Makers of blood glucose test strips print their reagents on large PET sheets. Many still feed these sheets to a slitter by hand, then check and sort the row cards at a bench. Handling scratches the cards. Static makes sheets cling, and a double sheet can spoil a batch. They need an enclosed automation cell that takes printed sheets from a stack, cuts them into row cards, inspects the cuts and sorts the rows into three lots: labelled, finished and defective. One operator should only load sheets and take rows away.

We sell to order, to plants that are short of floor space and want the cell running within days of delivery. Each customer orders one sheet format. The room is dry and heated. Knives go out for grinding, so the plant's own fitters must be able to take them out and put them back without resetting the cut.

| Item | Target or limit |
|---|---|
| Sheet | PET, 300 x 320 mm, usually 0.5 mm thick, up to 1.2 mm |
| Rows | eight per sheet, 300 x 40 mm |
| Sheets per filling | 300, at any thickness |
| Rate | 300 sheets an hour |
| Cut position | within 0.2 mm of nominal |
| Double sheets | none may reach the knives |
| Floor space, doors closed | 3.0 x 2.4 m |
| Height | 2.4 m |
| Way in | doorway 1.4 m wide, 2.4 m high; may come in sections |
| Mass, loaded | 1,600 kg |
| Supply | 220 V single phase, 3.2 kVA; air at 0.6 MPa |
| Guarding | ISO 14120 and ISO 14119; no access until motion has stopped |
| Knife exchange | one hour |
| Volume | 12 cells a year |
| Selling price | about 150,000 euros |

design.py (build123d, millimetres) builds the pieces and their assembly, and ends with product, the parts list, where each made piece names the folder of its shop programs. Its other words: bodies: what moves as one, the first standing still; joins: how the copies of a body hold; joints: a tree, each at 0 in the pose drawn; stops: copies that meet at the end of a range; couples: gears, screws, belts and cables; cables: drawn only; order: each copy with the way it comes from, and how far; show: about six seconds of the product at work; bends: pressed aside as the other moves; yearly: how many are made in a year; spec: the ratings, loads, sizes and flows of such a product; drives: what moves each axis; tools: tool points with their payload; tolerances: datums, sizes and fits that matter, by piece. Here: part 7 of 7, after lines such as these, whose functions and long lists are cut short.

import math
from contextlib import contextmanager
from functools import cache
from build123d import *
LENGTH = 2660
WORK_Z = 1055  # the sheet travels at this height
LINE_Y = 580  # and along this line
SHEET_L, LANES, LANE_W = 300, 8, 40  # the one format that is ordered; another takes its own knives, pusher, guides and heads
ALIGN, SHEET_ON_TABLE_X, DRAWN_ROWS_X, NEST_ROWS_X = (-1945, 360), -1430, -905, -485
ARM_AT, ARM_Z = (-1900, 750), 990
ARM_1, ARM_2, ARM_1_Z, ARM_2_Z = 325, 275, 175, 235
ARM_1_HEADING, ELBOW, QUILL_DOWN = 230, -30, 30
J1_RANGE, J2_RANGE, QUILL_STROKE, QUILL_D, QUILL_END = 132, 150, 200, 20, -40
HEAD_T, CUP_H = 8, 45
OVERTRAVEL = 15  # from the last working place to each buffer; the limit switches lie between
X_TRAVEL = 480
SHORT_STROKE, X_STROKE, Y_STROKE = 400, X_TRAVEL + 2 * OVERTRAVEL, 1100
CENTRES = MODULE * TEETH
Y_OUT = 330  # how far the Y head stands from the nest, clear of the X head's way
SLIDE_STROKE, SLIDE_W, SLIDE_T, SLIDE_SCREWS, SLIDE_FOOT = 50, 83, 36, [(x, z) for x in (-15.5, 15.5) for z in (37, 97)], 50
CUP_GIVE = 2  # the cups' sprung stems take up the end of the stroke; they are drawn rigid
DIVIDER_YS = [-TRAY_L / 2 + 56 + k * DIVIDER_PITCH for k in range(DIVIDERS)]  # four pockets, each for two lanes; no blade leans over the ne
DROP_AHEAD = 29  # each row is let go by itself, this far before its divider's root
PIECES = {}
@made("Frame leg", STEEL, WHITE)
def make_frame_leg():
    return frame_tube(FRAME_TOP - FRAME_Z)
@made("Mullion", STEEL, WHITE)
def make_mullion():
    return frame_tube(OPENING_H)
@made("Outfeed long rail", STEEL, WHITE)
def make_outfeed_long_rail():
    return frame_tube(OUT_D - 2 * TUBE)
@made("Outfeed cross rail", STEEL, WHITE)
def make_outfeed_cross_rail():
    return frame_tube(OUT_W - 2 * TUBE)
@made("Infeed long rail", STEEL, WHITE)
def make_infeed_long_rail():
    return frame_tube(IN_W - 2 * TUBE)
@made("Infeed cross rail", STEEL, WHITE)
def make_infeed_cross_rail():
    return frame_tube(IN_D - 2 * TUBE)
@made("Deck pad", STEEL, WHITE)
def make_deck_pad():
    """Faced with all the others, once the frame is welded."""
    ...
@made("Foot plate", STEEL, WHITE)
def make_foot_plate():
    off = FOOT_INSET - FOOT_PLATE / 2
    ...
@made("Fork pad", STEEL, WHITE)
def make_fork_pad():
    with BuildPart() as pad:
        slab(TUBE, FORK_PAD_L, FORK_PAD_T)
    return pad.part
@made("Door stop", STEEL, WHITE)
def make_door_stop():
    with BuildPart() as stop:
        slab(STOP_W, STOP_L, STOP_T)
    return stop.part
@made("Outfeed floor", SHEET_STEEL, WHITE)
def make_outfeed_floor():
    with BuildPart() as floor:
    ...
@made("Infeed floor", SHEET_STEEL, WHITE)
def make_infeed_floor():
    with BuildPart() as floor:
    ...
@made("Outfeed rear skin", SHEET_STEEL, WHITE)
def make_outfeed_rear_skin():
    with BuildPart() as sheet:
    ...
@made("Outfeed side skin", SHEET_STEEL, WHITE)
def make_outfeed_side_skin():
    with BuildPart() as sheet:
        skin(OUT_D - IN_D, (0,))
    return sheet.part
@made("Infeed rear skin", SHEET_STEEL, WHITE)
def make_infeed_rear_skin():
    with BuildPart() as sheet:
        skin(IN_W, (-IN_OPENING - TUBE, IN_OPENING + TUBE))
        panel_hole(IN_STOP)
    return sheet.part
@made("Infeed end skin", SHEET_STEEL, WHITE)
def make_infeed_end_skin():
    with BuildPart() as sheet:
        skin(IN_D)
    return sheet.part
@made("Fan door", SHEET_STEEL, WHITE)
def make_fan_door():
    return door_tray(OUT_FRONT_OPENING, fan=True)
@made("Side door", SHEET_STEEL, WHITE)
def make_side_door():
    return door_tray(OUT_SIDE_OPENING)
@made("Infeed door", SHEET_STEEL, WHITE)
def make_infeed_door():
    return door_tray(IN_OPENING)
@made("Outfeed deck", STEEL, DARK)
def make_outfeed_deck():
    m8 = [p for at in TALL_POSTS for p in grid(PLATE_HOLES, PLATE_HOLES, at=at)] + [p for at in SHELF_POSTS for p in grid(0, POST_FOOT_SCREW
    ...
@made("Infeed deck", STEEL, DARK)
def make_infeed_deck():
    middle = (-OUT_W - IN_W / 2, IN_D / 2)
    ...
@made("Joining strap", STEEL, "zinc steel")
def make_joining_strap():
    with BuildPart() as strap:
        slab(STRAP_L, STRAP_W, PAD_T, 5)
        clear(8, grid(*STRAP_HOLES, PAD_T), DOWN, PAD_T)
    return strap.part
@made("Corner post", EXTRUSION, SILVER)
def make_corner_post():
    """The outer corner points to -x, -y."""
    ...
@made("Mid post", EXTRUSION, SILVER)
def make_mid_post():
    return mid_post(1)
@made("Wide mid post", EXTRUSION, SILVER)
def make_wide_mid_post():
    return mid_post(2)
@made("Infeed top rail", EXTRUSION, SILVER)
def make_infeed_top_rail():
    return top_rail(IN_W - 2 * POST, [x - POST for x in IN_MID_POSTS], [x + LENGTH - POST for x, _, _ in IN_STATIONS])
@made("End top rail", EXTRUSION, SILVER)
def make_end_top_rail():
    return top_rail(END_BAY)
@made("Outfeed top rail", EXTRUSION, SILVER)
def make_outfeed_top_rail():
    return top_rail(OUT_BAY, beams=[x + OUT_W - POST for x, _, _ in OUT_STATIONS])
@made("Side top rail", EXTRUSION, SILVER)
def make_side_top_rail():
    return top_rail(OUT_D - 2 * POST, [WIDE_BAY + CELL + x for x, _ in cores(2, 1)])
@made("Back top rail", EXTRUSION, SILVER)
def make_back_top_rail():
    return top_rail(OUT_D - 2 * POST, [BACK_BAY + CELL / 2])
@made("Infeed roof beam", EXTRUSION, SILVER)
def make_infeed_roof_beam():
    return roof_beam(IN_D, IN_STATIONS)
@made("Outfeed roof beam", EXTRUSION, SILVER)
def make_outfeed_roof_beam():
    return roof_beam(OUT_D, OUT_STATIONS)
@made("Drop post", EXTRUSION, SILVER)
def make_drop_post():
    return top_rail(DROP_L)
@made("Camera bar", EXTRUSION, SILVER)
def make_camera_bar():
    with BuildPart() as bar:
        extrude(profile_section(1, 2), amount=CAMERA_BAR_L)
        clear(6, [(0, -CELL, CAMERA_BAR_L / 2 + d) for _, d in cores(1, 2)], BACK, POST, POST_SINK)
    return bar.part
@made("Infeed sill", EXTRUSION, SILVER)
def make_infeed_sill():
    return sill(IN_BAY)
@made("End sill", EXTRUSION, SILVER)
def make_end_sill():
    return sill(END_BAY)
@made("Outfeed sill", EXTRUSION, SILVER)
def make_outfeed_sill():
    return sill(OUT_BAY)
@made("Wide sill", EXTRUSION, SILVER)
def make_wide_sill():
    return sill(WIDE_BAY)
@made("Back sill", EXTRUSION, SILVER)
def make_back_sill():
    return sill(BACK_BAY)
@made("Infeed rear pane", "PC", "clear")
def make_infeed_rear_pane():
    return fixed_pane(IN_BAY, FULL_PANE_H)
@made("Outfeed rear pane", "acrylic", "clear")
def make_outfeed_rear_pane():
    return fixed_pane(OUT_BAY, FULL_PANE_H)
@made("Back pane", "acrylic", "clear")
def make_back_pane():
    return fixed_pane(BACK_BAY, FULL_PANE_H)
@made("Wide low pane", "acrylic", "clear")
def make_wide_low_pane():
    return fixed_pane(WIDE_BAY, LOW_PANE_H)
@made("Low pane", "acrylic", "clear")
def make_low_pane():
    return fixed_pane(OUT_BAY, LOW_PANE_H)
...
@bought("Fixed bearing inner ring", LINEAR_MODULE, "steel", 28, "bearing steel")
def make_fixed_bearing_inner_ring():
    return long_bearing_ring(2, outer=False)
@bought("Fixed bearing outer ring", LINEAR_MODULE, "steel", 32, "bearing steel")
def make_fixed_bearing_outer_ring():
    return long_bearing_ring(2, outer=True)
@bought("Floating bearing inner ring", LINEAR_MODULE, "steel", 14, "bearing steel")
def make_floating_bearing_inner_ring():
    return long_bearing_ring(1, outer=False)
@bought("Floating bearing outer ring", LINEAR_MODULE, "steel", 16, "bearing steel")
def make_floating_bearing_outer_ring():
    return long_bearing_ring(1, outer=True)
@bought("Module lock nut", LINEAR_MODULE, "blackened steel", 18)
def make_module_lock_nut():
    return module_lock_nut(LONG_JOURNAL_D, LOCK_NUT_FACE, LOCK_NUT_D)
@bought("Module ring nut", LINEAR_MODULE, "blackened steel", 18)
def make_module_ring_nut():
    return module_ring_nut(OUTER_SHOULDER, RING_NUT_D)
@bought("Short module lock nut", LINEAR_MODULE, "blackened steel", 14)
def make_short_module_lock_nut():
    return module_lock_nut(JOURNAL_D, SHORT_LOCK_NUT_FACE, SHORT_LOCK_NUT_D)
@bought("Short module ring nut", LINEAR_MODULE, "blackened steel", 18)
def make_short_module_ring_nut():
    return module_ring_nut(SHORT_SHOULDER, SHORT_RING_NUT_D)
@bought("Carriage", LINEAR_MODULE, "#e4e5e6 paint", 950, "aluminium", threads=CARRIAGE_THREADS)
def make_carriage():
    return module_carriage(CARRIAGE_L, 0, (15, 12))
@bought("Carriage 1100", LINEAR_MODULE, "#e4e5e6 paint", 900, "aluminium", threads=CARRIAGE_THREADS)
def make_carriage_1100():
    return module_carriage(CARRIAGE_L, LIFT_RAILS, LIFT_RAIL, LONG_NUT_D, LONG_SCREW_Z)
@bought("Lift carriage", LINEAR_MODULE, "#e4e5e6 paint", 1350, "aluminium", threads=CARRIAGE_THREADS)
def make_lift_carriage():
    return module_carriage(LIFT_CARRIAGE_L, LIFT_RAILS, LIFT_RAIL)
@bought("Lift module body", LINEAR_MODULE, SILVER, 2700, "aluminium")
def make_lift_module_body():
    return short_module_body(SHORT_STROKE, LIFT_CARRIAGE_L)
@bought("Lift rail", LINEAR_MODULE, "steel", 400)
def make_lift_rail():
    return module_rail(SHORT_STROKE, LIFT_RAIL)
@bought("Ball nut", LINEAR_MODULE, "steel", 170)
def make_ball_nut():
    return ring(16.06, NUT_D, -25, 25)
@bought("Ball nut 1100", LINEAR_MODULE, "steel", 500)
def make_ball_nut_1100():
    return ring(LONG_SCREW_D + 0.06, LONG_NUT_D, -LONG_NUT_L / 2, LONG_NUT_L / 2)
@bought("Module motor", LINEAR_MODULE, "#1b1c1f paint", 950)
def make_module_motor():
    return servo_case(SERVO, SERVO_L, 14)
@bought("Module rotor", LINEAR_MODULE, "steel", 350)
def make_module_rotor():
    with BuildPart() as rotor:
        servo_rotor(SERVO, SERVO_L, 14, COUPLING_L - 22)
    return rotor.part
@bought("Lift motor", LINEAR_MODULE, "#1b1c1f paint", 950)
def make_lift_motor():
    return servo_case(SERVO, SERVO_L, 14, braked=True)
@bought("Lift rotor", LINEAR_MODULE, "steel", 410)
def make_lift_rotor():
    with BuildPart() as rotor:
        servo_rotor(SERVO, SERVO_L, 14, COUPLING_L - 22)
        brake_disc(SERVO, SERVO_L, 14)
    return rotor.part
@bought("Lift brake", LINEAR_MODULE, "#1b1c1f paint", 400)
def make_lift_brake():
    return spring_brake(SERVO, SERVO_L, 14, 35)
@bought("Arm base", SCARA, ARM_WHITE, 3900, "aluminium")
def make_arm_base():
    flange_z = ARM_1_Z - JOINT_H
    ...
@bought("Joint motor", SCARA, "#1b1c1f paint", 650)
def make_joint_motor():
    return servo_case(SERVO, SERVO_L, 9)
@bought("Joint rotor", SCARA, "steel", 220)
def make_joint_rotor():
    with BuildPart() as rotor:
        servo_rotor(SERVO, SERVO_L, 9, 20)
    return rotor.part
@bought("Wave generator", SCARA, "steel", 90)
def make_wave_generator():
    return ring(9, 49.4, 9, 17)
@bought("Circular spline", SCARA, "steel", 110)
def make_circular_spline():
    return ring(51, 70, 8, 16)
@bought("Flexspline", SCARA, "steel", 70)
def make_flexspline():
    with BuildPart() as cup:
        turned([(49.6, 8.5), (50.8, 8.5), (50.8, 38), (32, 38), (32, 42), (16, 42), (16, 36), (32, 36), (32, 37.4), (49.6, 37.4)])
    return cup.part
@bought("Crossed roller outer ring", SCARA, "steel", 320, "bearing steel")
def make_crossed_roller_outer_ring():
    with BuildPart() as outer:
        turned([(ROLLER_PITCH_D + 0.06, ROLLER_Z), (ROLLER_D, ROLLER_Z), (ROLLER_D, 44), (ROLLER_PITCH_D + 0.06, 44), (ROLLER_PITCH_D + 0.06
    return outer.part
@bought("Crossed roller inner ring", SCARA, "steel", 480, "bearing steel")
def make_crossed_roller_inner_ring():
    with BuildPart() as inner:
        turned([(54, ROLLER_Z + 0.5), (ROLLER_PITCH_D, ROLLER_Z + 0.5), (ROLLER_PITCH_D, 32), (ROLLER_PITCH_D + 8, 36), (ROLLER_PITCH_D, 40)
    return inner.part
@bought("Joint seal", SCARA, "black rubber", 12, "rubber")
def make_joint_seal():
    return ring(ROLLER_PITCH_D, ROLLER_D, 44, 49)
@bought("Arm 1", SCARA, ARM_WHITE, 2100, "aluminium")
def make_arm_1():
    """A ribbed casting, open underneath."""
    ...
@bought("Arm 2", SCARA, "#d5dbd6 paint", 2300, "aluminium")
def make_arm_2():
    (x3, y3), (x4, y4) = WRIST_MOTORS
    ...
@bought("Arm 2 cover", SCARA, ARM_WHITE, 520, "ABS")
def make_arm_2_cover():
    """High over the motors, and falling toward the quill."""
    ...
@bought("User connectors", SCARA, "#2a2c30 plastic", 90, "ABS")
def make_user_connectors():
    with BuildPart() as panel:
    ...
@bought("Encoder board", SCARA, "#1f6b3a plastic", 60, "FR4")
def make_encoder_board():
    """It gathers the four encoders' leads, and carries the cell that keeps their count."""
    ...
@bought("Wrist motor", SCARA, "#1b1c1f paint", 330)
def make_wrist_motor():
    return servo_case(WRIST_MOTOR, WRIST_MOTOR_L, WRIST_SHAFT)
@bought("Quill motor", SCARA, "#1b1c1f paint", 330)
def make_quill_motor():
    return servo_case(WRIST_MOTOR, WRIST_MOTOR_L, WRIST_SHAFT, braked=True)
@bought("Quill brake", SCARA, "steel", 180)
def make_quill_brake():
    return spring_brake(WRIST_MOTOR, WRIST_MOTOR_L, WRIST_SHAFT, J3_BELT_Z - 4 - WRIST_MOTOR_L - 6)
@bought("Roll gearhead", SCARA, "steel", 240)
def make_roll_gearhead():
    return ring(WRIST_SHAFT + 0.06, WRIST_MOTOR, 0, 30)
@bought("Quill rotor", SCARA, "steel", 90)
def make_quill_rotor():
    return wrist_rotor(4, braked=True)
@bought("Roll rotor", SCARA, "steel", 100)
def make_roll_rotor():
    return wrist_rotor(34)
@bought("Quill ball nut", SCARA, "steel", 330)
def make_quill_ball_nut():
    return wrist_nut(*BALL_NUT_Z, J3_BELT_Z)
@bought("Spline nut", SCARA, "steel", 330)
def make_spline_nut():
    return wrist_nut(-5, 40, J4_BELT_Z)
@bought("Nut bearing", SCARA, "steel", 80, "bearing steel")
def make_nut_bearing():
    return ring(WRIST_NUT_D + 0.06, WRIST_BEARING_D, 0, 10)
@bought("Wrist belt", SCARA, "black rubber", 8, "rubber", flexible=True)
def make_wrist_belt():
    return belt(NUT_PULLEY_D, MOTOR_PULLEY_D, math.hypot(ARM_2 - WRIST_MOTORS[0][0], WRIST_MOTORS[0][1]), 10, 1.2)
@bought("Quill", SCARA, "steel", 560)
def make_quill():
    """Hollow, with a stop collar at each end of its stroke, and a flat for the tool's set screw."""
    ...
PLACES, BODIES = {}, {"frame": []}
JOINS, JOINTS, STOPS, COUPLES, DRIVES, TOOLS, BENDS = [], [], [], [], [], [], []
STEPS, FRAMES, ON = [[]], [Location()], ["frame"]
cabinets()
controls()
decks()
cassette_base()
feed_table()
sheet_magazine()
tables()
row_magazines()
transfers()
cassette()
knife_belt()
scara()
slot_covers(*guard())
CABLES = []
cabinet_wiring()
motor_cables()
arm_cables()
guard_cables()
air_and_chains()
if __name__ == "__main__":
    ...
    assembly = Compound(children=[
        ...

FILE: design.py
        *[at * make_screw("Set", 5, 6) for at in PLACES["Set screw M5x6"]],  # Set screw M5x6
    ])


def arm_over(x, y):
    """The arm's joints that bring the sheet head over a place, square to the line."""
    dx, dy = x - ARM_AT[0], y - ARM_AT[1]
    elbow = math.acos((dx ** 2 + dy ** 2 - ARM_1 ** 2 - ARM_2 ** 2) / (2 * ARM_1 * ARM_2))
    shoulder = math.degrees(math.atan2(dy, dx) + math.atan2(ARM_2 * math.sin(elbow), ARM_1 + ARM_2 * math.cos(elbow))) % 360
    j1, j2 = (shoulder - ARM_1_HEADING + 90) % 360 - 90, -math.degrees(elbow) - ELBOW
    return {"j1": round(j1, 1), "j2": round(j2, 1), "j4": round(-j1 - j2, 1)}


TOUCH = WORK_Z + 0.5 - (ARM_Z + ARM_2_Z - QUILL_DOWN + QUILL_END - HEAD_T - CUP_H)
PICK = 0.5 + CUP_GIVE - SLIDE_STROKE
DRAW = DRAWN_ROWS_X - NEST_ROWS_X + X_TRAVEL  # the rows stop with their ends in the nip; the X head draws them this far along the table before it lifts
FEED = SHORT_STROKE - 2 * OVERTRAVEL
FEED_TURN, CLEAR_TURN = [round(360 * length / (math.pi * CENTRES)) for length in (FEED, FEED + 135)]
DROPS = [LINE_Y + Y_OUT - (TRAY_YS[1] + DIVIDER_YS[k // 2] - DROP_AHEAD - y) for k, (_, y) in enumerate(ROW_CUPS[:LANES])]  # the Y axis, as each lane is let go
LET_GO = [({"y transfer pickup": PICK}, 0.17), ({"y transfer pickup": 0}, 0.17)]  # the Y axis moves only with its slide up, clear of the dividers and the nest
SHOW = [  # the arm takes a sheet to the cameras and on to the knives, while the transfers sort the rows of the sheet before
    ({"j3": TOUCH, "x transfer": -X_TRAVEL}, 0.7),
    ({"j3": 0, "lift": -10, "x transfer pickup": PICK}, 0.3),
    ({"x transfer": DRAW - X_TRAVEL}, 0.2),
    ({**arm_over(*ALIGN), "lift": 0, "x transfer pickup": 0}, 0.5),
    ({"j3": TOUCH, "x transfer": 0}, 0.6),
    ({"j3": 0, "x transfer pickup": PICK}, 0.25),
    ({**arm_over(SHEET_ON_TABLE_X, LINE_Y), "x transfer pickup": 0}, 0.4),
    ({"j3": TOUCH, "x transfer": -X_TRAVEL * 0.7}, 0.45),
    ({"j3": 0, "y transfer": Y_OUT}, 0.55),
    ({"j1": 0, "j2": 0, "j4": 0, "feed": FEED, "lower arbor": FEED_TURN, "y transfer pickup": PICK}, 0.9),
    ({"y transfer pickup": 0, "lower arbor": CLEAR_TURN}, 0.3),
    ({"y transfer": DROPS[0], "feed": 0}, 1),
    *LET_GO,
    *[move for at in DROPS[1:] for move in (({"y transfer": at}, 0.15), *LET_GO)],
]

product = {
    "name": "Test sheet slitting and inspection cell",
    "yearly": 12,

    "pieces": PIECES,
    "bodies": BODIES,
    "joins": JOINS,
    "joints": JOINTS,
    "stops": STOPS,
    "couples": COUPLES,
    "bends": BENDS,
    "drives": DRIVES,
    "tools": TOOLS,
    # Mains, 220 V 14.5 A: cord 3 x 2.5 mm2 > gland > isolator > terminals > C16 residual current breaker > filter.
    #   Earth: from the terminals to a stud on the outfeed floor, and by studs and wires to the infeed floor, both decks and both fan doors.
    #   From the filter, four branch breakers: C10 > two contactors in series > the power stages of the five servo drives; C6 > the arm controller;
    #   C4 > the 24 V supply; C1 > the socket strip for both fans (18 W each, a lead across each door's hinge).
    # 24 V 20 A, of which about 15 A are drawn, through the protector's eight channels: guard locks 4 A; safety relay, contactors and panel 2 A; the drives' logic 3 A;
    #   PLC, sensors and switch 2 A; both row heads 2 A; valves, nozzles, ioniser and tower light 2 A; lights 3 A; vision computer and cameras 4 A.
    #   Leads behind 2 A have 0.25 mm2 at least, the others 0.5 mm2. No controller loses its supply when a door opens.
    # Air, 0.6 MPa, from the filter regulator with its dump valve:
    #   > valve terminal > Y chain > Y slide (two lines) and Y ejectors; from the terminal also two lines > X chain > X slide; > X chain > X ejectors.
    #     Each of the 16 ejectors serves the two cups of one row, and has its own supply valve and its own blow-off valve, behind the check valve, which lets that row go.
    #   > the arm's ejector > the arm's user line > quill > distributor > eight cups. Check valves keep the vacuum when the air is dumped.
    #   > two separator nozzles at the sheet magazine, each with its own valve.
    # Servo drives 1 to 5 (5 A, 15 A peak): knife motor 750 W, and feed, lift, X and Y motors of 400 W. One 9 mm cable to each has
    #   4 x 1 mm2 for the motor, the encoder's pairs and the limit switches; that of the lift also feeds its brake from the drive's brake output.
    # Arm controller: J1 to J4 with their encoders and the J3 brake, by a 12 mm cable to the base, the encoder board, and the conduit to arm 2.
    #   Its safety-rated limits keep the sheet head off the guard, the stations and the arm's base, which the joints' full ranges reach.
    # Safety relay: three stop buttons (the panel's cable, and one to each rear skin) and twelve guard locks (one chain, and the slitter door's lead), in two channels.
    #   Its instant contacts open the arm's safeguard input and tell the drives to brake; 0.5 s later, with all at rest, the delayed ones take the drives' torque off,
    #   drop both contactors and dump the air. Only then can the doors be unlocked, from the touch screen. Reset resumes the cycle. Cabinet doors need their key.
    #   The panel cable also has the touch screen's 24 V and data pair, drawn on by the lead from the relay to the PLC
    # PLC: stack sensor, two slide valves, the arm's ejector (2), nozzles (2), ioniser, tower light (3) and guard locks: 11 outputs.
    #   By EtherCAT: the drives, and both ejector terminals, whose nodes work the 32 valves and read the vacuum and reed switches.
    #   Each terminal has its own 6 mm lead from the PLC, with the bus and 24 V, which goes on in a loom of its chain.
    # Vision computer: seven cameras, each by its own cable; a double sheet shows dark on the backlight, and stops the cycle. Light controller: four bar lights and the backlight.
    "cables": CABLES,
    "tolerances": {"together": [["Cassette top", "Front end block"], ["Cassette top", "Rear end block"]]},
    "order": STEPS[0],
    "show": [{"move": move, "seconds": seconds} for move, seconds in SHOW],
    "spec": {"size": [LENGTH, None, None], "grams": 1220000, "volts": 220, "watts": 3200},
}
